Subject: Small palletizing arm for our training lines

Hello,

We build model packing lines for technical schools. At the end of each line we need a desktop palletizing arm with four driven movements: turn, two for reach and height, and a gripper. We expect to take 200 a year.

The arm picks boxes of up to 0.1 kg and 25 mm width from the board it stands on, and stacks them up to 100 mm high. It must do this anywhere from 180 to 240 mm from its turning axis, and at least 80° to each side. Boxes must stay level all the way and land within 2 mm of the same spot. Each finger should press with 2 N. We program 90°/s for the turn and 60°/s for the arm movements.

The fixed base, without its leads, must fit a 130 mm square. It is screwed down from above, because the board's underside is closed. The whole arm should weigh no more than 1.8 kg, since teachers carry it between rooms.

It runs about four hours a day in classrooms at 15 to 30 °C. Students' programs will drive it against the ends of its travel at full motor force, and that must not break it.

Our controller is a separate box. It has three microstepping stepper outputs (12 V, up to 2 A a phase), four 5 V logic outputs, a 5 V, 0.3 A supply and three switch inputs, all on 2.54 mm pitch plugs.

We know you as a filament-printing shop. There will be no moulds for this product, and one person with hand tools should be able to assemble it.

Kind regards

The designer's answer:

## What the boxes ask of the arm

Two equal arms of 140 mm carry the wrist, and the fingers grip 54 mm ahead of it. The shoulder is 127 mm above the board. With the fingertips on the board the arm covers 155 to 268 mm from the turning axis, against the 180 to 240 mm asked. Arms of 110 mm would need 153° between them at 240 mm, nearly a straight line, where a linkage has little leverage left.

I estimate 0.14 kg for the upper arm with its pulleys and links, 0.09 kg for the forearm group and 0.11 kg for wrist and gripper.

## Keeping the motors off the arm

| Choice | Option | At the brief's limits | Result |
|---|---|---|---|
| Elbow drive | Motor at the elbow | its 0.28 kg adds 0.38 N m, and the forearm's 0.35 N m then loads the shoulder too: about 1.2 N m in all | out: 0.9 available |
| | Motor on the turret, with crank and link | shoulder needs 0.51 N m | taken |
| Reduction | Direct | 0.2 N m running | out |
| | Printed spur gears | 0.2 mm play at 28.6 mm radius is 1.7 mm at 240 mm | out: uses up the 2 mm |
| | Toothed belt, 20 to 90 teeth | 0.9 N m, no tooth play to speak of | taken |
| Level tool | Small geared motor at the wrist | 0.034 N m against 0.1 needed | out |
| | Levelling links | no motor and no controller output | taken |

Both arm motors sit outside the turret's cheeks, shafts inward. The right one turns the upper arm. The left one turns a 40 mm crank on the shoulder axis, and a straight link passes this to the forearm's 40 mm tail.

## Torque and belts

- **Shoulder:** 9.81 × (0.14 × 0.07 + 0.30 × 0.14) = 0.51 N m with the arm level.
- **Elbow:** 9.81 × (0.09 × 0.07 + 0.21 × 0.14) = 0.35 N m.
- **Base:** about 0.2 N m to reach 90°/s in 0.2 s, for 0.025 kg m² at full reach.

The same type of NEMA 17 stepper serves all three. I count on 0.2 N m running and 0.4 N m holding, which 4.5:1 makes 0.9 and 1.8 N m. A 60-tooth pulley would give only 0.6 N m, too close to 0.51 once friction is added.

The 200 mm belts run at 38.3 mm centres. Slots of 0.5 mm let each motor be drawn out to 10 N a span. The shoulder load pulls 0.51 / 0.0287 = 18 N, so the slack span just stays tight at rest. Starting and friction have still to be added, and may call for more tension.

The angle between the arms is kept to 38–141°, where the crank still has 40 × sin 38° = 25 mm of lever. The drive link then carries 14 N, or 73 N at a stall.

## A tool that stays level by itself

Two chains of links, one on each side, tie the wrist to the turret through plates that float on the elbow screw. The front pivots stand 51° above forward, square to the middle of the forearm's swing (105° below level to 26° above). Their lever never falls under 10 mm. The tool's moment of 0.1 N m therefore puts at most about 5 N in each link.

The levelling links are bowed by 11.5 mm near the elbow. Straight ones would strike or graze the elbow screw's head or nut at one end of travel.

## A base for a leaning load

At full reach the arm leans on its base with 0.9 N m. Its weight, payload included, resists with only 14.7 N × 50.5 mm = 0.74 N m when it is turned to the side, so it must be screwed down.

A 51105 thrust bearing takes the lean. To keep all its balls loaded it needs 2 × 0.9 / 0.01675 = 107 N, and two disc springs on the centre bolt give 135 N. The base motor hangs under the socket, 1.5 mm above the board, and the foot ring is open at the rear to let it in.

## Two fingers on one shaft

A 28BYJ-48 turns a 12-tooth pinion between two racks, which are part of the fingers. At 0.03 N m and 4.8 mm radius each finger gets 3.1 N before friction. Each rack runs in a channel of the other finger, which backs the mesh. The fingers open 14 mm each, 28 mm in all.

## Pieces

At 200 a year without moulds, filament printing suits every structural piece. PETG goes where a piece bears on a warm motor or its shaft, and into the turret's two brackets; the rest is PLA.

| Piece | Material | Process | What it asks of the shape |
|---|---|---|---|
| Foot ring, legs | PLA | printed | ring flat; legs on their side, layers from foot to flange |
| Base and arm pulleys | PLA | printed, bores drilled or reamed | axis upright, no flanges |
| Upper arm, forearm | PLA | printed, seats reamed | layers along the beam |
| Crank, elbow plates | PLA | printed, seats reamed | one flat face on the bed |
| Drive link, four levelling links | PLA | printed, seats reamed in one jig | flat, all five on one bed so they shrink alike |
| Wrist bracket, fingers | PLA | printed | fingers upside down in 0.1 mm layers |
| Socket, turret | PETG | printed, reamed and drilled | socket with its thrust seat upward; the turret's large lying holes get a roof |
| Switch bracket, front bracket, gripper plate, pinion | PETG | printed | front bracket flat on its rear face; plate upside down, dovetail open upward |
| Driver board | FR4 | etched, drilled, soldered | holes for leaded connectors; copper and driver chip aren't drawn |

Printed plastic creeps under a clamped screw. The pins therefore clamp small raised lands against the bearings' inner rings, and the M6 pins get only 0.2 N m: 0.2 / (0.2 × 0.006) = 167 N on 22.6 mm², about 7 MPa. The M4 pins' 0.15 N m gives about 8 MPa. Whether both stay tight has to be tested.

## Bought parts and wiring

Bought are the four motors, small pulleys, belts, the thrust bearing, twelve F686 and ten F624 bearings, spacers, disc springs, three lever switches, inserts, rubber pads and fasteners.

The gripper's five wires follow the left front link and loop past the elbow to a driver board tied to the upper arm. The board takes the controller's four logic signals and 5 V. All leads to the controller gather behind the base in spiral wrap. None passes through the base.

## Ends of travel

Each main axis finds its home on a lever switch, and 0.7 to 0.8° further on it meets a printed stop. At a stall the upper arm presses its stop, some 25 mm from the shoulder, with (1.8 + 0.37) / 0.025 = 87 N: it leans back there, and its weight adds 0.51 × cos 43° = 0.37 N m. The fingers' opening ends on set screws in blind slots.

The home stops guard one end only, so turret and upper arm have a printed stop at the far end too, as little past their travel. A second post on the socket catches the turret's left toe with 1.8 / 0.03 = 60 N. A front bracket on the turret catches the upper arm from below, where the arm's weight adds to the motor: (1.8 + 0.51) / 0.025 = 92 N.

The far end of the crank, and the elbow at 38° and 141°, have no stops yet, so a student's program could break the arm there. Before release they need stops as well, and all stops must hold in a test at full motor force. Their place and strength have to be worked out: a crank stop would stand some 50 mm above the front bracket's screws, in the 7.5 mm between upper arm and pulley, and elbow stops must clear the drive link beside the forearm's tail.

## Assembly and service

1. Screw the ring to the board, then add legs, socket with motor and base switch, thrust bearing, base pulley and belt.
2. Add the turret and side motors, then the crank and upper arm with their belts, tension these, and add the front bracket.
3. Add forearm, plates, drive link, wrist bracket, levelling links and gripper, then the switch bracket, driver board and leads.

Each belt motor hangs on screws that its large pulley later covers. The two that lock it stay in reach, so belts can be tensioned again. Undoing the six foot screws lifts the arm off its ring.

## Check

| Target | Verdict |
|---|---|
| 0.1 kg payload | met on motor torque: 0.51 of 0.9 N m; not yet shown for the belt, whose slack span goes loose at 0.57 N m |
| 180–240 mm reach, 100 mm stacks | met: 155–268 mm at board level; with the fingertips 100 mm up, 180–240 mm takes 54–83° between the arms |
| 80° to each side | met: 96° |
| 90 and 60°/s | to be tested under load; motors turn at 68 and 45 rpm |
| Level boxes | to be tested: level by geometry, but print tolerances and play can tilt them |
| Within 2 mm | to be tested; a full step is 1.7 mm at 240 mm, so it relies on microsteps |
| 25 mm boxes | met: 28 mm, so 1.5 mm free on each side |
| 2 N a finger | to be tested; estimated 2.4 N greased, 1.7 N dry |
| 130 mm square | met: 118 × 101 mm |
| 1.8 kg | met: about 1.4 kg |
| Fixed from above | met, but the screws lie under the legs, so the ring goes down first |
| Driven against its ends | missed at the crank's far end and at 38° and 141° between the arms, which have no stops and rely on counted steps; the printed stops to be tested |
| Four hours a day, 15–30 °C | to be tested, with drivers set to 1.1 A; the PLA foot ring stands only 0.85 mm from the base motor, and must become PETG if it nears 55 °C |
| Controller | met: three steppers at 1.1 of 2 A, four signals, three switches, all on 2.54 mm plugs; at 5 V two 50 Ω gripper coils draw 0.2 of 0.3 A |
| 200 a year, no moulds, hand tools | no moulds: met, the structural pieces are all printed; printing hours for four arms a week to be worked out, and assembly by one person to be tried |

Weak spots still open:

- There are no brakes, so the arm sinks when the supply is cut. We must ask the buyer whether classrooms allow that; otherwise it needs a brake or balancing springs.
- There are no encoders, so a lost step stays until the next homing. Steps are lost in fours, 6.7 mm at 240 mm, so how often programs must home has to be agreed with the buyer.
- Above 20 N × 28.65 mm = 0.57 N m the belts' slack spans go loose, and at a stall they may jump a tooth. Holding 1.8 N m would take 31 N a span: the tension must go up, once shafts and prints are checked for it, because a motor current low enough for 0.57 N m would leave too little to lift the arm.
- The finger slides must be kept greased, as dry ones miss the 2 N; a wear test has to give the interval.

design.py (build123d, millimetres) builds the pieces and their assembly, and ends with product, the parts list, where each made piece names the folder of its shop programs. Its other words: bodies: what moves as one, the first standing still; joins: how the copies of a body hold; joints: a tree, each at 0 in the pose drawn; stops: copies that meet at the end of a range; loops: pins that close a linkage; couples: gears, screws, belts and cables; followers: pushed along until they touch; cables: drawn only; order: each copy with the way it comes from, and how far; show: about six seconds of the product at work; stands: false if it is held, hung or bolted down; mounted: what a wall, door or bench holds; in_place: wound, tied or threaded where it sits; yearly: how many are made in a year; spec: the ratings, loads, sizes and flows of such a product; turn: leaves its place by turning; drives: what moves each axis; tools: tool points with their payload. Part 1 of 3:

FILE: design.py
"""Printed four-axis palletizing arm: three belt-driven steppers, three parallelograms and a rack gripper."""
import math
from functools import cache

from build123d import *

# Pieces are drawn with x forward or along their link, y to the robot's left and z up.

# Axes and parallelograms
ARM = 140  # upper arm, forearm and all five slim links
SHOULDER_Z = 127
CRANK = 40  # crank and forearm tail
REAR_R, REAR_ANGLE = 32, 156  # rear levelling pivots, from shoulder and elbow
FRONT_R, FRONT_ANGLE = 26, 51  # front levelling pivots, from elbow and wrist
TURN, UPPER, FORE = 8, 70, -56
BASE_SWING = 96  # to each side, with the base switch at the right end
UPPER_LOW, UPPER_HOME = 5, 137
CRANK_HOME = 206
OVERRUN = 0.8  # degrees past home, where each link meets a printed stop before its switch bottoms
ELBOW_SHUT, ELBOW_OPEN = 38, 141  # between the two arms

# Screws: head diameter, head height, key or recess
CAP = {3: (5.5, 3, 2.5), 4: (7, 4, 3)}
PAN = {2.3: (4, 1.4, 2.2), 3: (5.6, 2.4, 3), 6: (12, 4.6, 6.9)}
BUTTON = {3: (5.7, 1.65, 2), 4: (7.6, 2.2, 2.5)}
SUNK_D, SUNK_H, SUNK_BELOW = 6, 1.5, 0.5  # countersunk M3, its head below the face
NUT = {4: (7, 3.2), 6: (10, 5.2)}  # across flats, height
THIN_NUT_H, LOCK_NUT_H, BOLT_HEAD_H = 3, 7, 4
CLEAR = {2.3: 2.5, 3: 3.4, 4: 4.2, 6: 6.2}
PILOT = 2.5  # M3 screws form their own threads in the prints, two diameters deep
WASHER_T = 0.5
INSERT_D, INSERT_L = {3: 4, 4: 5}, 4  # heat-set inserts and their holes; the knurls stand 0.4 larger and melt into the wall
HEAD_ROOM = CAP[4][0] + 0.4  # counterbores of the levelling links' pins
LEAD_IN = 0.4
LAYER = 0.25  # heights that fit are whole layers

# Flanged ball bearings F624 and F686
BEARING_D, BEARING_W, FLANGE_D, FLANGE_T = 13, 5, 15, {4: 1, 6: 1.1}
INNER_RING = {4: 6.9, 6: 8.2}
SEAT_D, RECESS_D, RECESS = 12.95, 15.2, 1  # reamed seat, 0.05 tight
PROUD = FLANGE_T[6] - RECESS  # an F686 stands so far out of its print
SEAT_DEPTH, RUN_OUT = BEARING_W - PROUD, 0.4  # a blind seat goes on so far for the reamer
FLOAT = LAYER  # the second bearing of a pair stops on the spacer, this far short of its shoulder
SPACER_D, NECK_D = (6.1, 8.2), 8.7  # the spacer between a pair's inner rings, and the neck of the bore that centres it
LAND_D = {4: 6.8, 6: 8.2}  # raised lands that bear on the inner rings only
GAP = 0.5  # between prints that turn against each other

# Thrust ball bearing 51105
THRUST_BORE, THRUST_D, THRUST_H, THRUST_BALL, THRUST_BALLS = 25, 42, 11, 6.35, 14
THRUST_Z = 47.5
# Two disc springs DIN 2093 C preload it with 135 N: the arm's moment needs 107, the lower F686 bears 220, and they give 160 when flat
DISC_D, DISC_BORE, DISC_T, DISC_FREE, DISC_PRESSED = 12.5, 6.2, 0.35, 0.8, 0.25
DISC_H = DISC_FREE - DISC_PRESSED

# Belt drives: GT2, 6 mm wide, 200 mm long
PITCH, BELT_W, BELT_TEETH, WHEEL_TEETH, PULLEY_TEETH = 2, 6, 100, 90, 20
BELT_BACK, BELT_LAND = 0.376, 0.254  # outside and inside the pitch line
BELT_TOOTH = [(0.216, 0.706), (0.481, 0.471), (0.68, 0)]  # half a tooth: along the belt, depth
GROOVE_DEPTH, GROOVE_MOUTH, GROOVE_FLOOR = 0.75, 1.3, 0.6
CENTRES = 38.3
TAKE_UP = 0.5  # each belt goes on with its motor at the inner end of the slots; the motor is then drawn out to 10 N a span, and locked
SHOULDER_HOLE = 6.05  # reamed, so that the shoulder screw's play leaves the take-up to the side belts
WHEEL_R, PULLEY_R = (n * PITCH / math.tau for n in (WHEEL_TEETH, PULLEY_TEETH))
RATIO = WHEEL_TEETH / PULLEY_TEETH
PULLEY_D, PULLEY_HUB, PULLEY_FACE, PULLEY_RIM = 16, 7, 7, 1
PULLEY_MID = PULLEY_HUB + PULLEY_RIM + PULLEY_FACE / 2
SET_SCREW_L = 5

# NEMA 17 stepper
MOTOR_S, MOTOR_L, MOTOR_FRONT, MOTOR_REAR = 42.3, 38, 8, 10
MOTOR_HOLES, MOTOR_THREAD, MOTOR_BOSS, MOTOR_BOSS_H = 31, 4.5, 22, 2
PILOT_PLAY = 0.1  # round the pilot bosses of all four motors
SHAFT_D, SHAFT_L, SHAFT_FLAT, FLAT_L = 5, 24, 4.5, 15
MOTOR_JACK_W, MOTOR_JACK_OUT, MOTOR_PLUG = 16, 5, (7, 13.6, 4.4)  # six-way, 2 mm pitch
MOTOR_JACK_Z, MOTOR_PLUG_IN = 5.5 - MOTOR_L, 4.5
MOTOR_Z = SHOULDER_Z - CENTRES
SLOT_END = CENTRES + PILOT_PLAY / 2  # from the large pulley's axis to the centre of the slot's inner end
HOLDING, RUNNING = 0.4, 0.2  # N m

# Foot ring, legs and socket
RING_OUT, RING_W, RING_T, RING_OPEN = 50.5, 9, 4.5, 22
LEG_W, FOOT_Z, FOOT_SCREW_R, LEG_SCREW_R, LEG_SCREW_Y = 37, 10.5, 46.5, 25, 15
LEG_TOE_R, LEG_KNEE, LEG_FLANGE_R, LEG_FLANGE_Z = 44.5, (29.3, 22.5), 21, 35
SOCKET_Z, SHELF_Z, SOCKET_TOP, SOCKET_R, SOCKET_DRAW = 39.5, 44, 54, 32.5, 6.5
SHELF_X, SHELF_Y = -60, 23
LEG_HEAD_Z, LEG_LIP_Z, LEG_POCKET = 42.5, 48, 8.7
POST_X, POST_W, POST_T, POST_TOP = -35.5, 12.5, 5, 66.75  # two posts stop the turret's toes; the right one carries the base switch
BASE_SWITCH_X, BASE_SWITCH_Z = -35, 58.25
SWITCH_SLOT = 1  # once the right motor is locked, the base switch is set with its lever 0.4 under it, which gives the toe 1.1 to 1.6 of it

# Base pulley and turret
WHEEL_Z, TURRET_Z, FLOOR_Z = 56.5, 65.5, 70
BASE_BELT_Z = 60.6
BOLT_SINK = 3  # the centre bolt's head in the pulley
FLOOR_SCREWS, FLOOR_HOLE = 26, 13.5
CHEEK_X, CHEEK_IN, CHEEK_OUT, CHEEK_TOP, CHEEK_EAR = 21, 20, 25.5, 137, 14
MOTOR_SEAT_Y = 23
EDGE_HOLES_Z, EDGE_HOLE_DEPTH = (89, 98), 8
TOE_X, TOE_IN = 33.5, 14.5

# Arm pulleys, upper arm and crank
WHEEL_IN, WHEEL_OUT = 13, 19.5
BELT_Y = 16.5
WINDOW_R, WINDOW_ANGLE = (13.5, 23.5), 36
HUB_SCREW_R, KEY_AF, KEY_H = 11.5, 16, 1  # a tapered octagon centres and keys each pulley
UPPER_LEFT, UPPER_FOOT, UPPER_HEAD, UPPER_HEEL = 5.5, 12, 8, 15  # left face; half depths at the pivots; behind the shoulder
FORK_IN, FORK_OUT, FORK_FROM, FLARE_FROM = 7.5, 15, 114, 95
POCKET_FROM, POCKET_L, POCKET_PITCH, POCKET_Y = 18, 15, 19.5, (-9, 2)
CRANK_IN, CRANK_HUB, CRANK_TIP = 6.5, 30, 14

# Forearm
FORE_Y, FORE_ROOT, FORE_TIP, FORE_RAIL = 7, 11, 5, 4  # half width; half depths at the pivots
LADDER_FROM, LADDER_L, LADDER_PITCH, LADDER_COUNT = 13, 14, 20, 6
NOTCH_X, TAIL_EYE = 34.5, 12

# Slim links and elbow plates
LINK_W, LINK_T, LINK_CHAMFER, EYE = 9.5, 6, 2.8, 20
KINK = (26.5, 11.5)
PLATE_IN, PLATE_OUT, PLATE_HUB, PLATE_EAR, PLATE_CHAMFER = 15.5, 21.5, 22, 12, 2
REAR_Y, FRONT_Y = CHEEK_OUT + GAP, PLATE_OUT + GAP  # the links' inner faces
POST_HEAD_Y, REAR_HEAD_Y, FRONT_HEAD_Y = 24, 18.5, 17.5  # where the pivot screws' heads bear

# Wrist and gripper, from the wrist pin
WRIST_Y, WRIST_EAR_IN, WRIST_LOW, WRIST_STEP_X, WRIST_WEB = 17, 13.5, -6, 6, (11.5, 20)
WRIST_SEAT_Y, WRIST_POCKET, WRIST_NUT_Y = 14, 12.4, 16.6  # the pin's head and nut are half sunk; the pockets are roofed and open below
TONGUE_X, TOOL_X, TOOL_Y, TOOL_MID_X = 33, 27, 13, 24.5
TOOL_HOLE_D = 4.5  # ISO 273 medium: the plate's holes are used as printed, over melted-in inserts
DECK_LOW, DECK_TOP, DECK_X, DECK_Y, DECK_NECK = -0.5, 8.5, 71, 28.5, 18.5
GRIP_X = 54
SLIDE_TOP, SLIDE_LOW, SLIDE_WIDE, SLIDE_NARROW = 2.5, -2.5, 25, 20.6
SLIDE_PLAY, ROOF_PLAY = 0.12, 0.1  # at each flank and above; the slides and racks run in silicone grease
FINGER_L, JAW_Z, JAW_T, RIB_Z, RIB_T, PAD = 31, -21, 6, -8, 1.5, (17, 12, 1)
STROKE = 14  # of each finger
MODULE, PINION_TEETH, SHIFT, BACKLASH = 0.8, 12, 0.3, 0.15  # rack and pinion
PINION_R = MODULE * PINION_TEETH / 2
# Each rack runs in a channel of the other finger over the whole stroke: its wall backs the mesh, and its floor takes the jaw's moment
RACK_LOW, RACK_SHELF, RACK_KEEL, RACK_BACK, RACK_L = -4.2, -1.9, 2.3, 8.4, 30.6
RACK_PLAY, FLOOR_PLAY, NOSE = 0.2, 0.3, (9.6, 0.2, -5.8)  # the channel's mouth stands out between the jaws: half width, face, underside
STOP_AT, STOP_TIP, STOP_L = (2, 10.5), 5.5, 10  # a set screw in each finger runs in a blind slot of the plate and ends the stroke
PINION_ROOM, PINION_ROOF = 12.6, 6

# 28BYJ-48 geared stepper
CAN_D, CAN_H, CAN_OFFSET, EAR_PITCH, EAR_W, EAR_T = 28, 19, 8, 35, 7, 0.8
CAN_SHAFT_L, CAN_FLATS, CAN_FLATS_L, CAN_BOSS, CAN_BOSS_H = 10, 3, 6, 9, 1.5
COVER_W, COVER_OUT, WING_W, WING_OUT = 14.6, 17, 17.6, 14.5

# Lever microswitches and their bracket
SWITCH_L, SWITCH_H, SWITCH_T, SWITCH_BELOW, SWITCH_HOLES = 12.8, 6.5, 5.8, 1.5, 6.5
HINGE, LEVER_L, LEVER_W, LEVER_LIFT, PLUNGER_X = (-5.4, 5.3), 15, 3.2, 18, -1.5
TERMINAL_PITCH, TERMINAL_L = 5.08, 3.5
SWITCH_PRESSED = 6.6  # from the holes to what presses the lever, at home: past its click and short of its stop
SWITCH_WALL = 2.4  # under the heads of its screws
BRACKET_T, BRACKET_Z, BRACKET_X, LUG_T = 4, (85, 104), -37.5, 3.8
HAUNCH = (2, 7)  # where the plate meets the upright: height, length
UPRIGHT_Y, LUG_Y = -8.7, 12.7  # the faces that the shoulder and elbow switches lie on
SHOULDER_SWITCH_AT, ELBOW_SWITCH_AT = 27, 39  # along the upper arm and the crank

# ULN2003 driver board, from its middle
BOARD_L, BOARD_W, BOARD_T, BOARD_HOLES, BOARD_HOLE_D = 32, 35, 1.6, (26, 29.5), 3.2
BOARD_AT = (77, -1.5)  # along and across the upper arm
TAIL_L, PIN, PIN_HOLE = 3.4, 0.64, 1
HEADER_PITCH, HEADER_OUT, JUMPER_H = 2.54, 6, 14
PLUG_GRIP = 0.04
JACK_PITCH, JACK_PIN, JACK = 2.5, 6, (14.9, 5.8, 7)  # XH, five ways
JACK_AT, SIGNAL_AT, POWER_AT = (3.6, -3.6), (1.6, 13.4), (-10.4, 6.2)
WIRE, WRAP_BORE, WRAP_T, WRAP_SLIT = 1.1, 4.6, 0.7, 1  # the leads and their spiral wrap
WRAP_TURNS, WRAP_R, WRAP_ARC = 6, 70, 42
TIE_W, TIE_T, TIE_HEAD, TIE_AT = 2.5, 1, (4.5, 4.5, 3.5), 20

MIN_Z = (Align.CENTER, Align.CENTER, Align.MIN)
MAX_Z = (Align.CENTER, Align.CENTER, Align.MAX)
LEFT = (0, 1, 0)
SIDES = (-1, 1)  # right, left


def polar(r, angle):
    return r * math.cos(math.radians(angle)), r * math.sin(math.radians(angle))


REAR, FRONT = polar(REAR_R, REAR_ANGLE), polar(FRONT_R, FRONT_ANGLE)
UPPER_TAPER = math.degrees(math.atan2(UPPER_FOOT - UPPER_HEAD, ARM))
CRANK_TAPER = math.degrees(math.asin((CRANK_HUB - CRANK_TIP) / 2 / CRANK))
MOTOR_SCREWS = [(x * MOTOR_HOLES / 2, y * MOTOR_HOLES / 2) for x in SIDES for y in SIDES]
FLOOR_HOLES = [(x * FLOOR_SCREWS / 2, y * FLOOR_SCREWS / 2) for x in SIDES for y in SIDES]
HUB_SCREWS = [polar(HUB_SCREW_R, 45 + 90 * k) for k in range(4)]
LEG_TURNS = (-90, 0, 90)
FOOT_HOLES, LEG_HOLES = ([(Rot(0, 0, a) * Pos(r, s * LEG_SCREW_Y)).position for a in LEG_TURNS for s in SIDES] for r in (FOOT_SCREW_R, LEG_SCREW_R))
BENCH_HOLES = [polar(RING_OUT - RING_W / 2, a) for a in LEG_TURNS]
TOOL_HOLES = [*[(TOOL_X, s * TOOL_Y) for s in SIDES], (TOOL_MID_X, 0)]
EDGE_HOLES = [(s * (CHEEK_IN + CHEEK_OUT) / 2, z) for s in SIDES for z in EDGE_HOLES_Z]


def flank(y):
    """The side plane at y: its sketches are in x and z."""
    return Plane.XZ.offset(-y)


def axle(x, y, z, side):
    """A place whose own z points to that side."""
    return Plane((x, y, z), x_dir=(1, 0, 0), z_dir=(0, side, 0)).location


def facing(x, y, z, way):
    """A place whose own z points forward (1) or back (-1)."""
    return Plane((x, y, z), x_dir=(0, 1, 0), z_dir=(way, 0, 0)).location


def raised(angle):
    """Turns a link's x that far above level."""
    return Rot(0, -angle, 0)


def upper_half(x):
    return UPPER_FOOT + (UPPER_HEAD - UPPER_FOOT) * x / ARM


def fore_half(x):
    return FORE_ROOT + (FORE_TIP - FORE_ROOT) * x / ARM


def corners(at, across, first, last):
    """An octagon's corners from first to last; corner 0 is 22.5 degrees above its x."""
    r = across / 2 / math.cos(math.pi / 8)
    return [(at[0] + polar(r, 22.5 + 45 * k)[0], at[1] + polar(r, 22.5 + 45 * k)[1]) for k in range(first, last + 1)]


def clipped_square(r, half_side):
    return [(Rot(0, 0, 90 * k) * Pos(r, s * half_side)).position for k in range(4) for s in SIDES]


def mirrored(points):
    return points + [(x, -y) for x, y in reversed(points)]


SHOULDER = Pos(0, 0, SHOULDER_Z)
BASE_SWITCH = Plane((BASE_SWITCH_X, POST_T - SOCKET_R, BASE_SWITCH_Z), x_dir=(0, 0, 1), z_dir=LEFT).location
LOW_STOP = SHOULDER * raised(UPPER_LOW - OVERRUN) * Pos(0, 0, -UPPER_FOOT) * raised(UPPER_TAPER)  # the upper arm's underside on the front bracket
SHOULDER_SWITCH, SHOULDER_STOP = (SHOULDER * raised(UPPER_HOME + past) * Pos(0, 0, UPPER_FOOT) * raised(-UPPER_TAPER) * axle(SHOULDER_SWITCH_AT, UPRIGHT_Y, off, 1)
                                  for past, off in ((0, SWITCH_PRESSED), (OVERRUN, 0)))
ELBOW_SWITCH, ELBOW_STOP = (SHOULDER * raised(CRANK_HOME + past - CRANK_TAPER) * axle(ELBOW_SWITCH_AT, LUG_Y, CRANK_HUB / 2 + off, -1) * Rot(0, 0, 180)
                            for past, off in ((0, SWITCH_PRESSED), (OVERRUN, 0)))


# Features that several prints share; each lies about z, with the face of the print at z = 0

def turned(profile):
    with BuildPart() as shape:
        with BuildSketch(Plane.XZ):
            Polygon(*profile, align=None)
        revolve(axis=Axis.Z)
    return shape.part


@cache
def bore(d, depth):
    """A hole with a lead-in."""
    return turned([(0, 0), (d / 2 + LEAD_IN, 0), (d / 2, -LEAD_IN), (d / 2, -depth), (0, -depth)])


@cache
def seat(depth, recess=RECESS, on_bed=False, neck=False):
    """Seat of a flanged bearing, its flange sunk. On the bed the shoulder is five bridged lands, so that it prints without supports.
    Behind the bearing a neck may narrow it round the spacer."""
    r = SEAT_D / 2
    ledge = RECESS_D / 2 - 0.15 if on_bed else r + 0.3
    wall = [(r, -SEAT_DEPTH - RUN_OUT), (NECK_D / 2, -FORE_Y), (NECK_D / 2, -depth)] if neck else [(r, -depth)]
    with BuildPart() as room:
        add(turned([(0, 0), (RECESS_D / 2, 0), (RECESS_D / 2, -recess), (ledge, -recess), (r, r - ledge - recess), *wall, (0, -depth)]))
        if on_bed:
            with BuildSketch(Plane.XY.offset(-recess)):
                Circle(RECESS_D)
                RegularPolygon(r + 0.1, 5, major_radius=False, mode=Mode.SUBTRACT)
            extrude(amount=-depth, mode=Mode.SUBTRACT)
    return room.part


def roof(d):
    """Three sides of an octagon over a lying hole, so that it prints without supports."""
    return [*corners((0, 0), d, 1, 2), polar(d / 2, 135), polar(d / 2, 45)]


@cache
def land(d, height):
    r = LAND_D[d] / 2
    return turned([(0, 0), (r + height, 0), (r, height), (0, height)])


def sunk_profile(depth):
    r = SUNK_D / 2 + 0.1
    return [(r, 0), (r, 0.1 - SUNK_BELOW), (CLEAR[3] / 2, (CLEAR[3] - SUNK_D) / 2 - SUNK_BELOW), (CLEAR[3] / 2, -depth)]


@cache
def countersink(depth):
    return turned([(0, 0), *sunk_profile(depth), (0, -depth)])


@cache
def sunk_slot(depth):
    """A countersink drawn out along x by a motor's take-up."""
    with BuildPart() as slot:
        with Locations(*[(s * TAKE_UP / 2, 0) for s in SIDES]):
            add(countersink(depth))
        with BuildSketch(Plane.YZ):
            Polygon(*sunk_profile(depth), *[(-r, z) for r, z in reversed(sunk_profile(depth))], align=None)
        extrude(amount=TAKE_UP / 2, both=True)
    return slot.part


@cache
def head_pocket(across, depth, hole, sides=0):
    """Pocket for a screw's head in a face that lies on the bed: two bridged layers, a triangle and a hexagon, close it over the hole."""
    with BuildPart() as pocket:
        with BuildSketch():
            RegularPolygon(across / 2, sides, major_radius=False) if sides else Circle(across / 2)
        extrude(amount=-depth - 2 * LAYER)
        for k in range(2):
            with BuildSketch(Plane.XY.offset(-depth - k * LAYER)):
                Circle(across)
                RegularPolygon(hole / 2 + 0.05, 3, major_radius=False, rotation=60 * k, mode=Mode.SUBTRACT)
            extrude(amount=-1, mode=Mode.SUBTRACT)
    return pocket.part


@cache
def key(play=0):
    """The tapered octagon on an arm pulley, or with play its pocket, which runs out into the bearing's seat."""
    with BuildPart() as boss:
        with BuildSketch():
            RegularPolygon(KEY_AF / 2 + play, 8, major_radius=False, rotation=22.5)
        extrude(amount=KEY_H + (5 * LAYER if play else 0), taper=45)
    return boss.part


@cache
def toothed(teeth):
    """Outline of a GT2 pulley, with a groove on x."""
    r = teeth * PITCH / math.tau - BELT_LAND
    half = [(r - GROOVE_DEPTH, GROOVE_FLOOR / 2), (r - GROOVE_DEPTH + 0.25, GROOVE_MOUTH / 2 - 0.1), (r + 0.1, GROOVE_MOUTH / 2 + 0.05)]
    with BuildSketch() as groove:
        Polygon(*mirrored(half)[::-1], align=None)
    with BuildSketch() as wheel:
        Circle(r)
        with PolarLocations(0, teeth):
            add(groove.sketch, mode=Mode.SUBTRACT)
    return wheel.sketch


# Base

def make_foot_ring():
    inner = RING_OUT - RING_W
    diagonal = RING_OUT + LEG_W / 2  # x + y along the outside of the slanted bars
    inside = diagonal - RING_W * 1.2
    with BuildPart() as ring:
        with BuildSketch():
            Polygon(*clipped_square(RING_OUT, LEG_W / 2), align=None)
            Polygon(*clipped_square(inner, inside - inner), align=None, mode=Mode.SUBTRACT)
            with Locations((-RING_OUT, 0)):
                Rectangle(2 * RING_OUT, 2 * RING_OPEN, mode=Mode.SUBTRACT)  # room for the base motor
        extrude(amount=RING_T)
        for turn in (45, 135, 225, 315):  # the slanted bars are chamfered inside
            with BuildSketch(Plane.XZ.rotated((0, 0, turn))):
                edge = inside / math.sqrt(2)
                Polygon((edge - 1, RING_T - 3), (edge + 3, RING_T + 1), (edge - 1, RING_T + 1), align=None)
            extrude(amount=(2 * inner - inside) / math.sqrt(2), both=True, mode=Mode.SUBTRACT)
        with Locations(*[Pos(p.X, p.Y, RING_T) for p in FOOT_HOLES]):
            add(bore(INSERT_D[4], RING_T), mode=Mode.SUBTRACT)
        with Locations(*[(x, y, RING_T) for x, y in BENCH_HOLES]):  # three 3 mm countersunk screws hold it to the bench, their heads under the legs
            add(countersink(RING_T), mode=Mode.SUBTRACT)
    return ring.part


def make_leg():
    with BuildPart() as leg:
        with BuildSketch(Plane.XZ):
            Polygon((RING_OUT - RING_W - 1, RING_T), (RING_OUT, RING_T), (RING_OUT, FOOT_Z), (LEG_TOE_R, FOOT_Z), (SOCKET_R, SOCKET_Z),
                    (LEG_FLANGE_R, SOCKET_Z), (LEG_FLANGE_R, LEG_FLANGE_Z), (LEG_KNEE[0], LEG_FLANGE_Z), LEG_KNEE, align=None)
        extrude(amount=LEG_W / 2, both=True)
        chamfer(leg.edges().filter_by(Plane.XZ).filter_by(lambda e: e.center().X > SOCKET_R and e.center().Z > FOOT_Z and e.length > 25), 0.8)
        with BuildSketch(Plane.XY.offset(FOOT_Z)):  # notches for the heads of the foot screws
            with Locations(*[(FOOT_SCREW_R + 3, s * (LEG_SCREW_Y + 3)) for s in SIDES]):
                RectangleRounded(14, 14, 4)
        extrude(amount=12, mode=Mode.SUBTRACT)
        with Locations(*[(r, s * LEG_SCREW_Y, z) for r, z in ((FOOT_SCREW_R, FOOT_Z), (LEG_SCREW_R, SOCKET_Z)) for s in SIDES]):
            Cylinder(CLEAR[4] / 2, FOOT_Z - RING_T, align=MAX_Z, mode=Mode.SUBTRACT)
    return leg.part


def make_socket():
    slot_x = -CENTRES - TAKE_UP / 2
    with BuildPart() as socket:
        with BuildSketch(Plane.XY.offset(SOCKET_Z)):  # shelf for the motor
            Polygon(*mirrored([(0, SHELF_Y), (SHELF_X + 3, SHELF_Y), (SHELF_X, SHELF_Y - 3)]), align=None)
        extrude(amount=SHELF_Z - SOCKET_Z)
        chamfer(socket.edges().group_by(Axis.Z)[-1], 1.5)
        with BuildSketch(Plane.XY.offset(SOCKET_Z)):
            Polygon(*clipped_square(SOCKET_R, LEG_W / 2), align=None)
            Polygon((POST_X - POST_W / 2, -SOCKET_R), (0, -SOCKET_R), (0, SOCKET_R), (POST_X - POST_W / 2, SOCKET_R), align=None)
        extrude(amount=SHELF_Z - SOCKET_Z)
        with BuildSketch(Plane.XY.offset(SHELF_Z)):
            Polygon(*clipped_square(SOCKET_R, LEG_W / 2), align=None)
        with BuildSketch(Plane.XY.offset(SOCKET_TOP)):
            Polygon(*clipped_square(SOCKET_R - SOCKET_DRAW, LEG_W / 2 - SOCKET_DRAW * math.tan(math.pi / 8)), align=None)
        loft(ruled=True)
        with BuildSketch(Plane.XY.offset(SHELF_Z)):  # a post for each end of the turn
            with Locations(*[(POST_X, s * (SOCKET_R - POST_T / 2)) for s in SIDES]):
                Rectangle(POST_W, POST_T)
        extrude(amount=POST_TOP - SHELF_Z)
        chamfer([edge for k in (0, -1) for edge in socket.edges().filter_by(Axis.Z).group_by(Axis.Y)[k].filter_by(lambda e: e.length > 20)], 1.5)
        with Locations(BASE_SWITCH):
            add(switch_holes(POST_T, SWITCH_SLOT), mode=Mode.SUBTRACT)
        with BuildSketch(Plane.XY.offset(THRUST_Z)):  # groove for the 51105's housing washer
            Circle(THRUST_D / 2 + 0.5)
            Circle(THRUST_BORE / 2 + 0.3, mode=Mode.SUBTRACT)
        extrude(amount=THRUST_H, mode=Mode.SUBTRACT)
        with Locations(Pos(0, 0, SOCKET_TOP), Pos(0, 0, SOCKET_Z) * Rot(180, 0, 0)):  # two F686
            add(bore(SEAT_D, 10), mode=Mode.SUBTRACT)
        with BuildSketch(Plane.XY.offset(SOCKET_Z)):  # NEMA 17 face, in slots
            with Locations((-SLOT_END - TAKE_UP / 2, 0)):
                SlotCenterToCenter(TAKE_UP, MOTOR_BOSS + PILOT_PLAY)
        extrude(amount=20, mode=Mode.SUBTRACT)
        with Locations(*[(slot_x + x, y, SHELF_Z) for x, y in MOTOR_SCREWS]):
            add(sunk_slot(SHELF_Z - SOCKET_Z), mode=Mode.SUBTRACT)
        with BuildSketch(Plane.XY.offset(SHELF_Z)):
            for x, y in MOTOR_SCREWS[2:]:  # room for the two front screws' heads
                with Locations(Pos(x - CENTRES, y) * Rot(0, 0, math.copysign(155, y)) * Pos(4, 0)):
                    SlotCenterToCenter(8, PAN[3][0] + 2)
        extrude(amount=20, mode=Mode.SUBTRACT)
        with BuildSketch(Plane.XY.offset(LEG_HEAD_Z)):  # pockets of the leg screws
            for k, at in enumerate(LEG_HOLES):
                with Locations(at):
                    RegularPolygon(LEG_POCKET / 2, 6, rotation=LEG_TURNS[k // 2])
        extrude(amount=20, mode=Mode.SUBTRACT)
        with BuildSketch(Plane.XY.offset(LEG_LIP_Z)):  # they open outward, so that no feather edge stands on the slope
            with Locations(*[Pos(at) * Rot(0, 0, LEG_TURNS[k // 2] + 22.5 * SIDES[k % 2]) for k, at in enumerate(LEG_HOLES)]):
                Rectangle(10, LEG_POCKET, align=(Align.MIN, Align.CENTER))
        extrude(amount=20, mode=Mode.SUBTRACT)
        with Locations(*[Pos(p.X, p.Y, LEG_HEAD_Z) for p in LEG_HOLES]):
            Hole(CLEAR[4] / 2)
    return socket.part


def make_base_pulley():
    thick, groove = TURRET_Z - WHEEL_Z, THRUST_Z + THRUST_H - WHEEL_Z
    with BuildPart() as pulley:
        extrude(toothed(WHEEL_TEETH), amount=thick)
        with BuildSketch():  # the 51105's shaft washer sits on this spigot
            Circle(THRUST_D / 2 + 0.5)
            Circle(THRUST_BORE / 2 - 0.1, mode=Mode.SUBTRACT)
        extrude(amount=groove, mode=Mode.SUBTRACT)
        chamfer(pulley.edges().filter_by(GeomType.CIRCLE).group_by(Axis.Z)[0].filter_by(lambda e: e.radius < THRUST_D / 2), LEAD_IN)
        with Locations(Rot(180, 0, 0)):  # stops short of the upper F686, so that the disc springs preload the thrust bearing
            add(land(6, WHEEL_Z - SOCKET_TOP - RECESS - GAP))
        with Locations((0, 0, thick)):
            add(head_pocket(NUT[6][0] + 0.3, BOLT_SINK, CLEAR[6], 6), mode=Mode.SUBTRACT)
            Hole(CLEAR[6] / 2)
            with Locations(*FLOOR_HOLES):
                add(bore(PILOT, thick), mode=Mode.SUBTRACT)
    return pulley.part


# Turret

@cache
def cheek():
    """The left cheek, with its toe and the ear for the rear levelling link."""
    post = (REAR[0], SHOULDER_Z + REAR[1])
    ear = corners(post, CHEEK_EAR, 1, 4)
    screws = [(x, MOTOR_Z - TAKE_UP / 2 + z) for x, z in MOTOR_SCREWS]
    with BuildPart() as wall:
        with BuildSketch(flank(CHEEK_IN)):
            Polygon((-CHEEK_X, TURRET_Z), (CHEEK_X, TURRET_Z), (CHEEK_X, CHEEK_TOP - 13), (CHEEK_X - 13, CHEEK_TOP), (-2, CHEEK_TOP),
                    *ear, (-CHEEK_X, ear[-1][1] + ear[-1][0] + CHEEK_X), align=None)
        extrude(amount=CHEEK_OUT - CHEEK_IN, dir=LEFT)
        chamfer(wall.edges().group_by(Axis.Y)[-1].filter_by(lambda e: e.center().Z > MOTOR_Z + MOTOR_S / 2), 0.8)
        with BuildSketch(flank(TOE_IN)):  # the right toe presses the base switch
            Polygon((CHEEK_X, TURRET_Z), (TOE_X, TURRET_Z), (TOE_X, TURRET_Z + 3), (TOE_X - 4, FLOOR_Z + 2), (CHEEK_X + 3.5, FLOOR_Z + 2), (CHEEK_X, FLOOR_Z), align=None)
        extrude(amount=CHEEK_OUT - TOE_IN, dir=LEFT)
        with BuildSketch(Plane.YZ.offset(CHEEK_X)):  # its inner side is bevelled
            Polygon((TOE_IN, TURRET_Z + 2), (CHEEK_IN - 1, FLOOR_Z + 2), (TOE_IN, FLOOR_Z + 2), align=None)
        extrude(amount=TOE_X - CHEEK_X, mode=Mode.SUBTRACT)
        with BuildSketch(flank(CHEEK_IN)):
            Polygon((CHEEK_X, FLOOR_Z), (CHEEK_X + 3.5, FLOOR_Z + 2), (CHEEK_X, FLOOR_Z + 5.5), align=None)
        extrude(amount=CHEEK_OUT - CHEEK_IN, dir=LEFT)
        with Locations(axle(post[0], CHEEK_OUT, post[1], 1)):
            add(land(4, GAP + LINK_T - BEARING_W))
        with Locations(axle(post[0], CHEEK_IN, post[1], -1)):
            add(bore(HEAD_ROOM, POST_HEAD_Y - CHEEK_IN), mode=Mode.SUBTRACT)
            Cylinder(CLEAR[4] / 2, 20, mode=Mode.SUBTRACT)
        with BuildSketch(flank(CHEEK_IN)):  # NEMA 17 face, in slots; the large one is roofed for printing
            with Locations((0, SHOULDER_Z - SLOT_END)):
                Polygon(*roof(MOTOR_BOSS + PILOT_PLAY), align=None)
                with Locations((0, -TAKE_UP / 2)):
                    SlotCenterToCenter(TAKE_UP, MOTOR_BOSS + PILOT_PLAY, rotation=90)
            with Locations(*screws):
                SlotCenterToCenter(TAKE_UP, CLEAR[3], rotation=90)
        extrude(amount=10, dir=LEFT, mode=Mode.SUBTRACT)
        with BuildSketch(flank(CHEEK_IN)):
            with Locations(*screws):
                SlotCenterToCenter(TAKE_UP, BUTTON[3][0] + 0.4, rotation=90)
        extrude(amount=MOTOR_SEAT_Y - CHEEK_IN, dir=LEFT, mode=Mode.SUBTRACT)
        with Locations(*[facing(way * CHEEK_X, y, z, way) for way in SIDES for y, z in EDGE_HOLES if y > 0]):
            add(bore(PILOT, EDGE_HOLE_DEPTH), mode=Mode.SUBTRACT)
    return wall.part


def make_turret():
    with BuildPart() as turret:
        with BuildSketch(Plane.XZ):
            Polygon((-CHEEK_X, TURRET_Z), (TOE_X - 3.5, TURRET_Z), (TOE_X - 3.5, TURRET_Z + 1.5), (CHEEK_X, FLOOR_Z), (-CHEEK_X, FLOOR_Z), align=None)
        extrude(amount=CHEEK_IN, both=True)
        add(cheek())
        add(cheek().mirror(Plane.XZ))
        with Locations(axle(0, CHEEK_IN, SHOULDER_Z, -1)):
            add(land(6, GAP - PROUD))
        with Locations(axle(0, CHEEK_OUT, SHOULDER_Z, 1)):
            add(bore(SHOULDER_HOLE, 2 * CHEEK_OUT), mode=Mode.SUBTRACT)
        with BuildSketch(flank(-CHEEK_IN - THIN_NUT_H)):  # the shoulder screw's nut floats in this pocket, and so follows the stack of bearings
            with Locations((0, SHOULDER_Z)):
                RegularPolygon(NUT[6][0] / 2 + 0.1, 6, major_radius=False)
        extrude(amount=THIN_NUT_H, dir=LEFT, mode=Mode.SUBTRACT)
        with Locations((0, 0, FLOOR_Z)):
            Cylinder(FLOOR_HOLE / 2, 10, mode=Mode.SUBTRACT)
            with Locations(*FLOOR_HOLES):
                add(countersink(FLOOR_Z - TURRET_Z), mode=Mode.SUBTRACT)
    return turret.part


@cache
def switch_holes(thick, slot=0):
    """Two sunk screws behind the face that a switch lies on."""
    with BuildPart() as holes:
        for d, deep in ((CLEAR[2.3], thick), (PAN[2.3][0] + 0.3, thick - SWITCH_WALL)):
            with BuildSketch(Plane.XY.offset(-thick)):
                with Locations(*[(s * SWITCH_HOLES / 2, 0) for s in SIDES]):
                    SlotCenterToCenter(slot, d) if slot else Circle(d / 2)
            extrude(amount=deep)
    return holes.part


def make_switch_bracket():
    low, high = BRACKET_Z
    top = (SHOULDER_STOP * Pos(4, 0)).position

    def under(stop, x):
        a, b = stop.position, (stop * Pos(1, 0)).position
        return x, a.Z + (b.Z - a.Z) * (x - a.X) / (b.X - a.X)

    lug = [(ELBOW_SWITCH * Pos(x, y)).position for x, y in ((7, 3.5), (-6.5, 3.5), (-6.5, -3.5))]
    with BuildPart() as bracket:
        with BuildSketch(Plane.YZ.offset(-CHEEK_X)):
            with Locations((0, (low + high) / 2)):
                Rectangle(2 * CHEEK_OUT, high - low)
        extrude(amount=-BRACKET_T)
        chamfer(bracket.edges().group_by(Axis.X)[0].filter_by(Axis.Z), 0.6)
        with BuildSketch(flank(UPRIGHT_Y - LUG_T)):  # the upright's sloping edge stops the upper arm
            Polygon((-CHEEK_X, low), under(SHOULDER_STOP, -CHEEK_X), (top.X, top.Z), (BRACKET_X + 2, top.Z), (BRACKET_X, top.Z - 2),
                    (BRACKET_X, high), (-CHEEK_X - BRACKET_T, low), align=None)
        extrude(amount=LUG_T, dir=LEFT)
        with BuildSketch(Plane.XY.offset(low)):  # a haunch leads the stop's load from the upright to the right screws
            with Locations((-CHEEK_X - BRACKET_T, UPRIGHT_Y - LUG_T)):
                Polygon((0, -HAUNCH[1]), (0, LUG_T), (-HAUNCH[0], LUG_T), (-HAUNCH[0], 0), align=None)
        extrude(amount=high - low)
        with BuildSketch(flank(CRANK_IN)):  # this pad stops the crank
            Polygon((-CHEEK_X, high), under(ELBOW_STOP, -CHEEK_X), under(ELBOW_STOP, -CHEEK_X - BRACKET_T), (-CHEEK_X - BRACKET_T, high), align=None)
        extrude(amount=LUG_Y - CRANK_IN, dir=LEFT)
        with BuildSketch(flank(LUG_Y)):  # carries the elbow switch
            Polygon((-CHEEK_X, low), (-CHEEK_X, lug[0].Z), *[(p.X, p.Z) for p in lug], (-CHEEK_X - BRACKET_T, low), align=None)
        extrude(amount=LUG_T, dir=LEFT)
        with Locations(SHOULDER_SWITCH, ELBOW_SWITCH):
            add(switch_holes(LUG_T), mode=Mode.SUBTRACT)
        with Locations(*[facing(-CHEEK_X - BRACKET_T, y, z, -1) for y, z in EDGE_HOLES]):
            Cylinder(CLEAR[3] / 2, BRACKET_T, align=MAX_Z, mode=Mode.SUBTRACT)
    return bracket.part


def make_front_bracket():
    low, high = BRACKET_Z
    with BuildPart() as bracket:
        with BuildSketch(Plane.YZ.offset(CHEEK_X)):
            with Locations((0, (low + high) / 2)):
                Rectangle(2 * CHEEK_OUT, high - low)
        extrude(amount=BRACKET_T)
        chamfer(bracket.edges().group_by(Axis.X)[-1].filter_by(Axis.Z), 0.6)
        with BuildSketch(flank(UPRIGHT_Y - LUG_T)):  # this upright stops the upper arm under its right wall
            Polygon((CHEEK_X, low), (CHEEK_X + BRACKET_T, low), (CHEEK_X + 2 * BRACKET_T, high), (CHEEK_X + 2 * BRACKET_T, SHOULDER_Z), (CHEEK_X, SHOULDER_Z), align=None)
        extrude(amount=LUG_T, dir=LEFT)
        with Locations(LOW_STOP):
            Box(100, 100, 30, align=MIN_Z, mode=Mode.SUBTRACT)
        with Locations(*[facing(CHEEK_X + BRACKET_T, y, z, 1) for y, z in EDGE_HOLES]):
            Cylinder(CLEAR[3] / 2, BRACKET_T, align=MAX_Z, mode=Mode.SUBTRACT)
    return bracket.part


# Shoulder

def make_arm_pulley():
    thick = WHEEL_OUT - WHEEL_IN
    with BuildSketch() as window:
        Circle(WINDOW_R[1])
        Circle(WINDOW_R[0], mode=Mode.SUBTRACT)
        Polygon((0, 0), polar(WHEEL_R, -WINDOW_ANGLE / 2), polar(WHEEL_R, WINDOW_ANGLE / 2), align=None, mode=Mode.INTERSECT)
    with BuildPart() as pulley:
        extrude(toothed(WHEEL_TEETH), amount=-thick)
        with BuildSketch():
            with PolarLocations(0, 4):
                add(window.sketch)
        extrude(amount=-thick, mode=Mode.SUBTRACT)
        with Locations(Pos(0, 0, -thick) * Rot(180, 0, 0)):
            add(key())
        add(seat(thick + KEY_H, RECESS + FLOAT, on_bed=True, neck=True), mode=Mode.SUBTRACT)
        with Locations(*HUB_SCREWS):
            add(countersink(thick), mode=Mode.SUBTRACT)
    return pulley.part


def make_upper_arm():
    end, right, left = ARM + UPPER_HEAD, *POCKET_Y
    last = POCKET_FROM + 4 * POCKET_PITCH
    with BuildPart() as arm:
        with BuildSketch():  # a beam that spreads into the elbow's fork
            Polygon((-UPPER_HEEL, -WHEEL_IN), (FLARE_FROM, -WHEEL_IN), (ARM - 12, -FORK_OUT), (end, -FORK_OUT), (end, FORK_OUT), (FORK_FROM, FORK_OUT),
                    (FLARE_FROM, UPPER_LEFT), (-UPPER_HEEL, UPPER_LEFT), align=None)
            with Locations(*[(POCKET_FROM + (k * POCKET_PITCH) + POCKET_L / 2, (left + right) / 2) for k in (1, 2, 3)]):
                Rectangle(POCKET_L, left - right, mode=Mode.SUBTRACT)
            Polygon((last, right), (FORK_FROM - 5, right), (FORK_FROM - 5, FORK_IN), (last + 11, FORK_IN), (last, left), align=None, mode=Mode.SUBTRACT)
        extrude(amount=UPPER_HEEL, both=True)
        with BuildSketch(Plane.XZ):
            Polygon(*mirrored([(end, 3.3), (end - 4.7, upper_half(end - 4.7)), (3.5 - UPPER_HEEL, upper_half(3.5 - UPPER_HEEL)), (-UPPER_HEEL, UPPER_FOOT - 3.5)]), align=None)
        extrude(amount=FORK_OUT, both=True, mode=Mode.INTERSECT)
        with BuildSketch(Plane.XZ):  # the fork's root is a wedge, clear of the forearm and its tail
            Polygon(*mirrored([(end + 1, 10), (FORK_FROM - 3, 10), (FORK_FROM, 4)]), align=None)
        extrude(amount=FORK_IN, both=True, mode=Mode.SUBTRACT)
        with Locations((POCKET_FROM + POCKET_L / 2, (left + right) / 2, UPPER_FOOT - 4)):
            Box(POCKET_L, left - right, 2 * UPPER_FOOT, align=MAX_Z, mode=Mode.SUBTRACT)
        with Locations(*[axle(ARM, s * FORK_OUT, 0, s) for s in SIDES]):
            add(land(6, PLATE_OUT - SEAT_DEPTH - FORK_OUT))
        with Locations(*[axle(ARM, s * FORK_IN, 0, -s) for s in SIDES]):
            add(land(6, GAP - PROUD))
        with Locations(axle(ARM, 0, 0, 1)):
            Cylinder(CLEAR[6] / 2, 2 * PLATE_OUT, mode=Mode.SUBTRACT)
        with Locations(axle(0, UPPER_LEFT, 0, 1)):
            add(seat(UPPER_LEFT + WHEEL_IN), mode=Mode.SUBTRACT)
        for d, depth in ((SEAT_D, UPPER_LEFT + WHEEL_IN), (RECESS_D, RECESS)):  # the seat prints lying, under a level roof
            with BuildSketch(raised(-UPPER_TAPER) * axle(0, UPPER_LEFT, 0, 1)):
                Polygon(*roof(d), align=None)
            extrude(amount=-depth, mode=Mode.SUBTRACT)
        with Locations(axle(0, -WHEEL_IN, 0, 1)):
            add(key(0.1), mode=Mode.SUBTRACT)
        with Locations(*[axle(x, -WHEEL_IN, z, -1) for x, z in HUB_SCREWS]):
            add(bore(PILOT, 8), mode=Mode.SUBTRACT)
    with BuildPart() as laid:  # its back is level, to lie on the bed
        add(arm.part, rotation=(0, -UPPER_TAPER, 0))
    return laid.part


def make_crank():
    hub, tip = polar(CRANK_HUB / 2, 90 - CRANK_TAPER), polar(CRANK_TIP / 2, 90 - CRANK_TAPER)
    thick = WHEEL_IN - CRANK_IN
    with BuildPart() as crank:
        with BuildSketch(flank(CRANK_IN)):
            Polygon(*mirrored([corners((CRANK, 0), CRANK_TIP, 0, 0)[0], (CRANK + 3, tip[1] - (3 - tip[0]) * math.tan(math.radians(CRANK_TAPER))),
                               hub, *corners((0, 0), CRANK_HUB, 2, 3)]), align=None)
        extrude(amount=thick, dir=LEFT)
        with Locations(axle(CRANK, CRANK_IN, 0, -1)):
            add(land(4, CRANK_IN - BEARING_W))
            Cylinder(CLEAR[4] / 2, 2 * thick, mode=Mode.SUBTRACT)
        with Locations(axle(0, CRANK_IN, 0, -1)):
            add(seat(thick), mode=Mode.SUBTRACT)
        with Locations(axle(0, WHEEL_IN, 0, -1)):
            add(key(0.1), mode=Mode.SUBTRACT)
        with Locations(*[axle(x, WHEEL_IN, z, 1) for x, z in HUB_SCREWS]):
            add(bore(PILOT, thick), mode=Mode.SUBTRACT)
    return crank.part


# Links, elbow and wrist

def slim_link(path):
    """A bar along path, flat on y = 0 and chamfered on the other side, with an octagonal eye at each end."""
    slopes = [math.degrees(math.atan2(b[1] - a[1], b[0] - a[0])) for a, b in zip(path, path[1:])]
    mitres = [polar(LINK_W / 2 / math.cos(math.radians(a - b) / 2), 90 + (a + b) / 2) for a, b in zip(slopes[:1] + slopes, slopes + slopes[-1:])]
    lower, upper = ([(x + s * u, z + s * v) for (x, z), (u, v) in zip(path, mitres)] for s in SIDES)
    with BuildPart() as link:
        with BuildSketch(Plane.XZ):
            Polygon(*lower, *upper[::-1], align=None)
        extrude(amount=LINK_T, dir=LEFT)
        chamfer(link.edges().group_by(Axis.Y)[-1].filter_by(lambda e: e.length > LINK_W + 1), LINK_CHAMFER)
        with BuildSketch(Plane.XZ):
            for at, slope in ((path[0], slopes[0]), (path[-1], slopes[-1])):
                with Locations(at):
                    RegularPolygon(EYE / 2, 8, major_radius=False, rotation=slope + 22.5)
        extrude(amount=LINK_T, dir=LEFT)
    return link.part


@cache
def make_levelling_link():
    """Front left and rear right."""
    with BuildPart() as link:
        add(slim_link([(0, 0), KINK, (ARM, 0)]))
        with Locations(axle(0, LINK_T, 0, 1), axle(ARM, LINK_T, 0, 1)):
            add(seat(LINK_T), mode=Mode.SUBTRACT)
    return link.part


def make_mirrored_link():
    """Front right and rear left."""
    with BuildPart() as link:
        mirror(make_levelling_link(), about=Plane.XZ)
    return link.part


def make_drive_link():
    with BuildPart() as link:
        add(slim_link([(0, 0), (ARM, 0)]))
        with Locations(axle(0, LINK_T, 0, 1)):
            add(seat(LINK_T), mode=Mode.SUBTRACT)
        with Locations(axle(ARM, 0, 0, -1)):
            add(seat(LINK_T, on_bed=True), mode=Mode.SUBTRACT)
    return link.part


def make_forearm():
    with BuildPart() as arm:
        with BuildSketch(Plane.XZ):
            Polygon(*mirrored([(ARM, FORE_TIP), (0, FORE_ROOT), *corners((-CRANK, 0), TAIL_EYE, 2, 3)]), align=None)
            with Locations((ARM, 0)):
                RegularPolygon(EYE / 2 - 0.5, 8, major_radius=False, rotation=22.5)
            for k in range(LADDER_COUNT):
                start = LADDER_FROM + k * LADDER_PITCH
                Polygon(*mirrored([(x, fore_half(x) - FORE_RAIL) for x in (start + LADDER_L, start)]), align=None, mode=Mode.SUBTRACT)
        extrude(amount=FORE_Y, both=True)
        chamfer([edge for face in arm.faces().filter_by(Axis.Y) for edge in face.outer_wire().edges()], 0.6)
        with BuildSketch(Plane.XZ):
            with Locations((NOTCH_X, -fore_half(NOTCH_X))):
                RegularPolygon(1.5, 8, major_radius=False, rotation=22.5)
        extrude(amount=FORE_Y, both=True, mode=Mode.SUBTRACT)
        with BuildSketch():  # the drive link lies beside the tail
            Polygon((-ARM, -GAP), (-19, -GAP), (-11.5, FORE_Y), (-ARM, FORE_Y), align=None)
        extrude(amount=FORE_ROOT, both=True, mode=Mode.SUBTRACT)
        with Locations(axle(-CRANK, -GAP, 0, 1)):
            add(land(4, GAP + LINK_T - BEARING_W))
            Cylinder(CLEAR[4] / 2, 2 * FORE_Y, mode=Mode.SUBTRACT)
        for side in SIDES:
            with Locations(axle(0, side * FORE_Y, 0, side), axle(ARM, side * FORE_Y, 0, side)):
                add(seat(FORE_Y + 0.5, RECESS + FLOAT * (side < 0), on_bed=side < 0, neck=True), mode=Mode.SUBTRACT)
    return arm.part

@cache
def make_left_plate():
    hub, front, rear = corners((0, 0), PLATE_HUB, 4, 7), corners(FRONT, PLATE_EAR, -1, 1), corners(REAR, PLATE_EAR, 2, 5)
    with BuildPart() as plate:
        with BuildSketch(flank(PLATE_IN)):
            Polygon(*hub, (PLATE_HUB / 2, 6), *front, (-14, front[-1][1]), *rear, (-15, rear[-1][1]), (-PLATE_HUB / 2, 3), align=None)
        extrude(amount=PLATE_OUT - PLATE_IN, dir=LEFT)
        chamfer(plate.edges().group_by(Axis.Y)[-1], PLATE_CHAMFER)
        for at, out in ((FRONT, PLATE_OUT), (REAR, CHEEK_OUT)):  # a boss under each link's eye
            with BuildSketch(flank(PLATE_IN)):
                Polygon(*corners(at, PLATE_EAR, 0, 7), align=None)
            extrude(amount=out - PLATE_IN, dir=LEFT)
            with Locations(axle(at[0], out, at[1], 1)):
                add(land(4, GAP + LINK_T - BEARING_W))
                Cylinder(CLEAR[4] / 2, 30, mode=Mode.SUBTRACT)
        with BuildSketch(Plane.XY.offset(REAR[1])):  # gusset of the tall boss
            Polygon((REAR[0] + PLATE_EAR / 2, PLATE_OUT), (REAR[0] + PLATE_EAR / 2 + 4, PLATE_OUT), (REAR[0] + PLATE_EAR / 2, CHEEK_OUT), align=None)
        extrude(amount=2.4, both=True)
        for at, y in ((FRONT, FRONT_HEAD_Y), (REAR, REAR_HEAD_Y)):
            with Locations(axle(at[0], PLATE_IN, at[1], -1)):
                add(head_pocket(HEAD_ROOM, y - PLATE_IN, CLEAR[4]), mode=Mode.SUBTRACT)
                add(bore(HEAD_ROOM, 1), mode=Mode.SUBTRACT)
        with Locations(axle(0, PLATE_OUT, 0, 1)):
            add(seat(PLATE_OUT - PLATE_IN), mode=Mode.SUBTRACT)
    return plate.part


def make_right_plate():
    with BuildPart() as plate:
        mirror(make_left_plate(), about=Plane.XZ)
    return plate.part


def make_wrist_bracket():
    ear = corners(FRONT, PLATE_EAR, -1, 2)
    nose, (web_back, web_front) = -12.5, WRIST_WEB
    with BuildPart() as bracket:
        with BuildSketch(Plane.XZ):
            Polygon((nose + 5, WRIST_LOW), (TONGUE_X, WRIST_LOW), (TONGUE_X, DECK_LOW), (web_front, DECK_LOW), (web_front, ear[0][1] - 3), *ear,
                    (ear[-1][0] - 3, ear[-1][1]), (nose, 3), (nose, WRIST_LOW + 5), align=None)
        extrude(amount=PLATE_OUT, both=True)
        with BuildSketch():  # from above: narrow at the pin, forked for the forearm
            Polygon(*mirrored([(TONGUE_X, PLATE_OUT - 5), (TONGUE_X - 5, PLATE_OUT), (WRIST_STEP_X + 1.5, PLATE_OUT), (WRIST_STEP_X, WRIST_Y), (nose, WRIST_Y),
                               (nose, FORK_IN), (web_back, FORK_IN)]), align=None)
        extrude(amount=30, both=True, mode=Mode.INTERSECT)
        for y in (WRIST_Y, PLATE_OUT):  # the flanks are chamfered along the nose and the slope
            flanks = bracket.faces().filter_by(Axis.Y).filter_by(lambda f: abs(abs(f.center().Y) - y) < 0.01)
            chamfer([e for e in flanks.edges() if e.center().Z > WRIST_LOW + 1 and e.center().X < FRONT[0] - PLATE_EAR / 2 + 1 and abs(e.center().X - WRIST_STEP_X) > 2], 0.8)
        with BuildSketch(Plane.YZ):  # open between the ears
            Polygon((-WRIST_EAR_IN, 30), (-WRIST_EAR_IN, DECK_TOP + 3), (3 - WRIST_EAR_IN, DECK_TOP), (WRIST_EAR_IN - 3, DECK_TOP), (WRIST_EAR_IN, DECK_TOP + 3),
                    (WRIST_EAR_IN, 30), align=None)
        extrude(amount=TONGUE_X, both=True, mode=Mode.SUBTRACT)
        with Locations(*[axle(0, s * FORK_IN, 0, -s) for s in SIDES]):
            add(land(6, GAP - PROUD))
        for start, end in ((WRIST_SEAT_Y, WRIST_Y), (-WRIST_Y, -WRIST_NUT_Y)):
            with BuildSketch(flank(start)):
                Circle(WRIST_POCKET / 2)
                Polygon(*roof(WRIST_POCKET), align=None)
                Rectangle(7, -WRIST_LOW, align=(Align.CENTER, Align.MAX))
            extrude(amount=end - start, dir=LEFT, mode=Mode.SUBTRACT)
        with BuildSketch(flank(-WRIST_NUT_Y)):  # holds the nut
            RegularPolygon(NUT[6][0] / 2 + 0.1, 6, major_radius=False)
        extrude(amount=WRIST_NUT_Y - WRIST_SEAT_Y, dir=LEFT, mode=Mode.SUBTRACT)
        with Locations(axle(0, WRIST_SEAT_Y, 0, 1)):
            add(bore(CLEAR[6], 2 * WRIST_SEAT_Y), mode=Mode.SUBTRACT)
        with Locations(*[axle(FRONT[0], s * PLATE_OUT, FRONT[1], s) for s in SIDES]):
            add(land(4, GAP + LINK_T - BEARING_W))
        with Locations(*[axle(FRONT[0], s * WRIST_EAR_IN, FRONT[1], -s) for s in SIDES]):
            add(bore(HEAD_ROOM, FRONT_HEAD_Y - WRIST_EAR_IN), mode=Mode.SUBTRACT)
            Cylinder(CLEAR[4] / 2, DECK_Y, mode=Mode.SUBTRACT)
        with Locations(*[(x, y, DECK_LOW) for x, y in TOOL_HOLES]):
            add(bore(INSERT_D[4], DECK_LOW - WRIST_LOW), mode=Mode.SUBTRACT)
    return bracket.part


# Gripper

def make_gripper_plate():
    back, wide, narrow = WRIST_WEB[1] + 0.3, SLIDE_WIDE / 2 + SLIDE_PLAY, SLIDE_NARROW / 2 + SLIDE_PLAY
    roof = SLIDE_TOP + ROOF_PLAY
    with BuildPart() as plate:
        with BuildSketch(Plane.XY.offset(DECK_LOW)):
            Polygon(*mirrored([(DECK_X, DECK_Y - 3), (DECK_X - 3, DECK_Y), (38.5, DECK_Y), (30, DECK_NECK), (back + 3, DECK_NECK), (back, DECK_NECK - 3)]), align=None)
        extrude(amount=DECK_TOP - DECK_LOW)
        chamfer(plate.edges().group_by(Axis.Z)[-1], 0.6)
        with BuildSketch(Plane.XZ):  # dovetail for the fingers, relieved along its roof
            with Locations((GRIP_X, 0)):
                Polygon((-narrow, SLIDE_LOW), (narrow, SLIDE_LOW), (wide, SLIDE_TOP), (wide, roof), (-wide, roof), (-wide, SLIDE_TOP), align=None)
            with Locations((GRIP_X, roof)):
                Rectangle(15.5, 1.4)
        extrude(amount=DECK_Y, both=True, mode=Mode.SUBTRACT)
        with Locations((GRIP_X, 0, DECK_TOP)):  # centres the motor by its boss
            add(bore(CAN_BOSS + PILOT_PLAY, DECK_TOP), mode=Mode.SUBTRACT)
        with BuildSketch(Plane.XY.offset(PINION_ROOF)):  # the pinion goes on from below; beside it the slots of the stop screws
            with Locations((GRIP_X, 0)):
                Circle(PINION_ROOM / 2)
                with Locations(*[(s * STOP_AT[0], s * (STOP_AT[1] + (STROKE - 1) / 2)) for s in SIDES]):
                    Rectangle(4, STROKE + 4)
        extrude(amount=-PINION_ROOF, mode=Mode.SUBTRACT)
        with Locations(*[(GRIP_X - CAN_OFFSET, s * EAR_PITCH / 2, DECK_TOP) for s in SIDES]):
            add(bore(INSERT_D[3], DECK_TOP - SLIDE_TOP), mode=Mode.SUBTRACT)
        with Locations(*[(x, y, DECK_TOP) for x, y in TOOL_HOLES]):
            Hole(TOOL_HOLE_D / 2)
    return plate.part


def make_finger():
    """The left finger, shut, about the pinion's axis; turned half round it is the right one."""
    face, end = PAD[2], PAD[2] + FINGER_L
    line, step, flank_slope = PINION_R + MODULE * SHIFT, math.pi * MODULE, math.tan(math.radians(20))
    tip, root, floor, wall = line - MODULE, line + 1.25 * MODULE, RACK_LOW - FLOOR_PLAY, -RACK_BACK - RACK_PLAY
    nose_x, nose_y, nose_z = NOSE
    ramp, hood = RACK_SHELF - (tip - RACK_KEEL), RACK_L + 0.3 - DECK_Y
    with BuildPart() as finger:
        with BuildSketch(Plane.YZ):
            with BuildLine():
                Polyline((end, RIB_Z), (end, SLIDE_TOP), (face, SLIDE_TOP), (face, JAW_Z), (face + JAW_T, JAW_Z))
                Bezier((face + JAW_T, JAW_Z), (face + JAW_T, RIB_Z - 2), (end, RIB_Z))
            make_face()
        extrude(amount=SLIDE_WIDE / 2 - 0.25, both=True)  # blunts the dovetail's edges
        with BuildSketch(Plane.XZ):
            Polygon((-SLIDE_NARROW / 2, JAW_Z), (SLIDE_NARROW / 2, JAW_Z), (SLIDE_NARROW / 2, SLIDE_LOW), (SLIDE_WIDE / 2, SLIDE_TOP), (-SLIDE_WIDE / 2, SLIDE_TOP),
                    (-SLIDE_NARROW / 2, SLIDE_LOW), align=None)
        extrude(amount=end, both=True, mode=Mode.INTERSECT)
        with BuildSketch(Plane.YZ):  # hollowed between two ribs
            with Locations((face + JAW_T + FINGER_L, RIB_Z + 2 - 6)):
                RectangleRounded(2 * FINGER_L, 12, 5.5)
        extrude(amount=SLIDE_NARROW / 2 - RIB_T, both=True, mode=Mode.SUBTRACT)
        with Locations((-nose_x, nose_y, nose_z)):
            Box(nose_x + RACK_BACK, face - nose_y, SLIDE_TOP - nose_z, align=(Align.MIN, Align.MIN, Align.MIN))
        with BuildSketch(Plane.XZ):  # room for the pinion
            Polygon((wall, SLIDE_TOP), (wall, floor), (tip + floor - RACK_SHELF, floor), (tip, RACK_SHELF), (tip, SLIDE_TOP), align=None)
        extrude(amount=PINION_ROOM / 2, dir=LEFT, mode=Mode.SUBTRACT)
        with BuildSketch(Plane.XY.offset(floor)):  # the channel of the other finger's rack, its mouth chamfered
            Polygon((wall - 0.3, nose_y), (wall, nose_y + 0.3), (wall, RACK_L + 0.3), (FLOOR_PLAY - RACK_KEEL, RACK_L + 0.3),
                    (FLOOR_PLAY - RACK_KEEL, PINION_ROOM / 2 + 1), (1 + FLOOR_PLAY - RACK_KEEL, PINION_ROOM / 2), (1 + FLOOR_PLAY - RACK_KEEL, nose_y), align=None)
        extrude(amount=10, mode=Mode.SUBTRACT)
        with BuildSketch(Plane.YZ):  # covered where it stands out of the plate
            Polygon((DECK_Y, SLIDE_TOP), (DECK_Y + hood, SLIDE_TOP - hood), (DECK_Y + hood, SLIDE_TOP), align=None)
        extrude(amount=wall)
        with BuildSketch(flank(nose_y)):  # the rack; its keel bears near the middle of the slide, so that the finger isn't rolled into the dovetail
            Polygon((tip, SLIDE_TOP), (tip, RACK_SHELF), (RACK_KEEL, ramp), (RACK_KEEL, RACK_LOW), (RACK_BACK, RACK_LOW), (RACK_BACK, SLIDE_TOP), align=None)
        extrude(amount=RACK_L + nose_y, dir=(0, -1, 0))
        with BuildSketch(Plane.YZ):  # its end is chamfered below and above
            Polygon((-RACK_L, RACK_LOW), (0.6 - RACK_L, RACK_LOW), (-RACK_L, RACK_LOW + 0.6), align=None)
            Polygon((-RACK_L, SLIDE_TOP), (-RACK_L, SLIDE_TOP - hood), (hood - RACK_L, SLIDE_TOP), align=None)
        extrude(amount=RACK_BACK, mode=Mode.SUBTRACT)
        with BuildSketch(Plane.XY.offset(RACK_SHELF)):  # the gaps are blind below, so that the pinion can't drop off its shaft
            with Locations(*[(0, k * step) for k in range(-round(RACK_L / step), 2)]):
                Polygon(*mirrored([(x, (step + BACKLASH) / 4 + (line - x) * flank_slope) for x in (root, tip - 0.1)]), align=None)
        extrude(amount=10, mode=Mode.SUBTRACT)
        with Locations((*STOP_AT, SLIDE_TOP)):
            Cylinder(PILOT / 2, SLIDE_TOP - RIB_Z, align=MAX_Z, mode=Mode.SUBTRACT)
    return finger.part
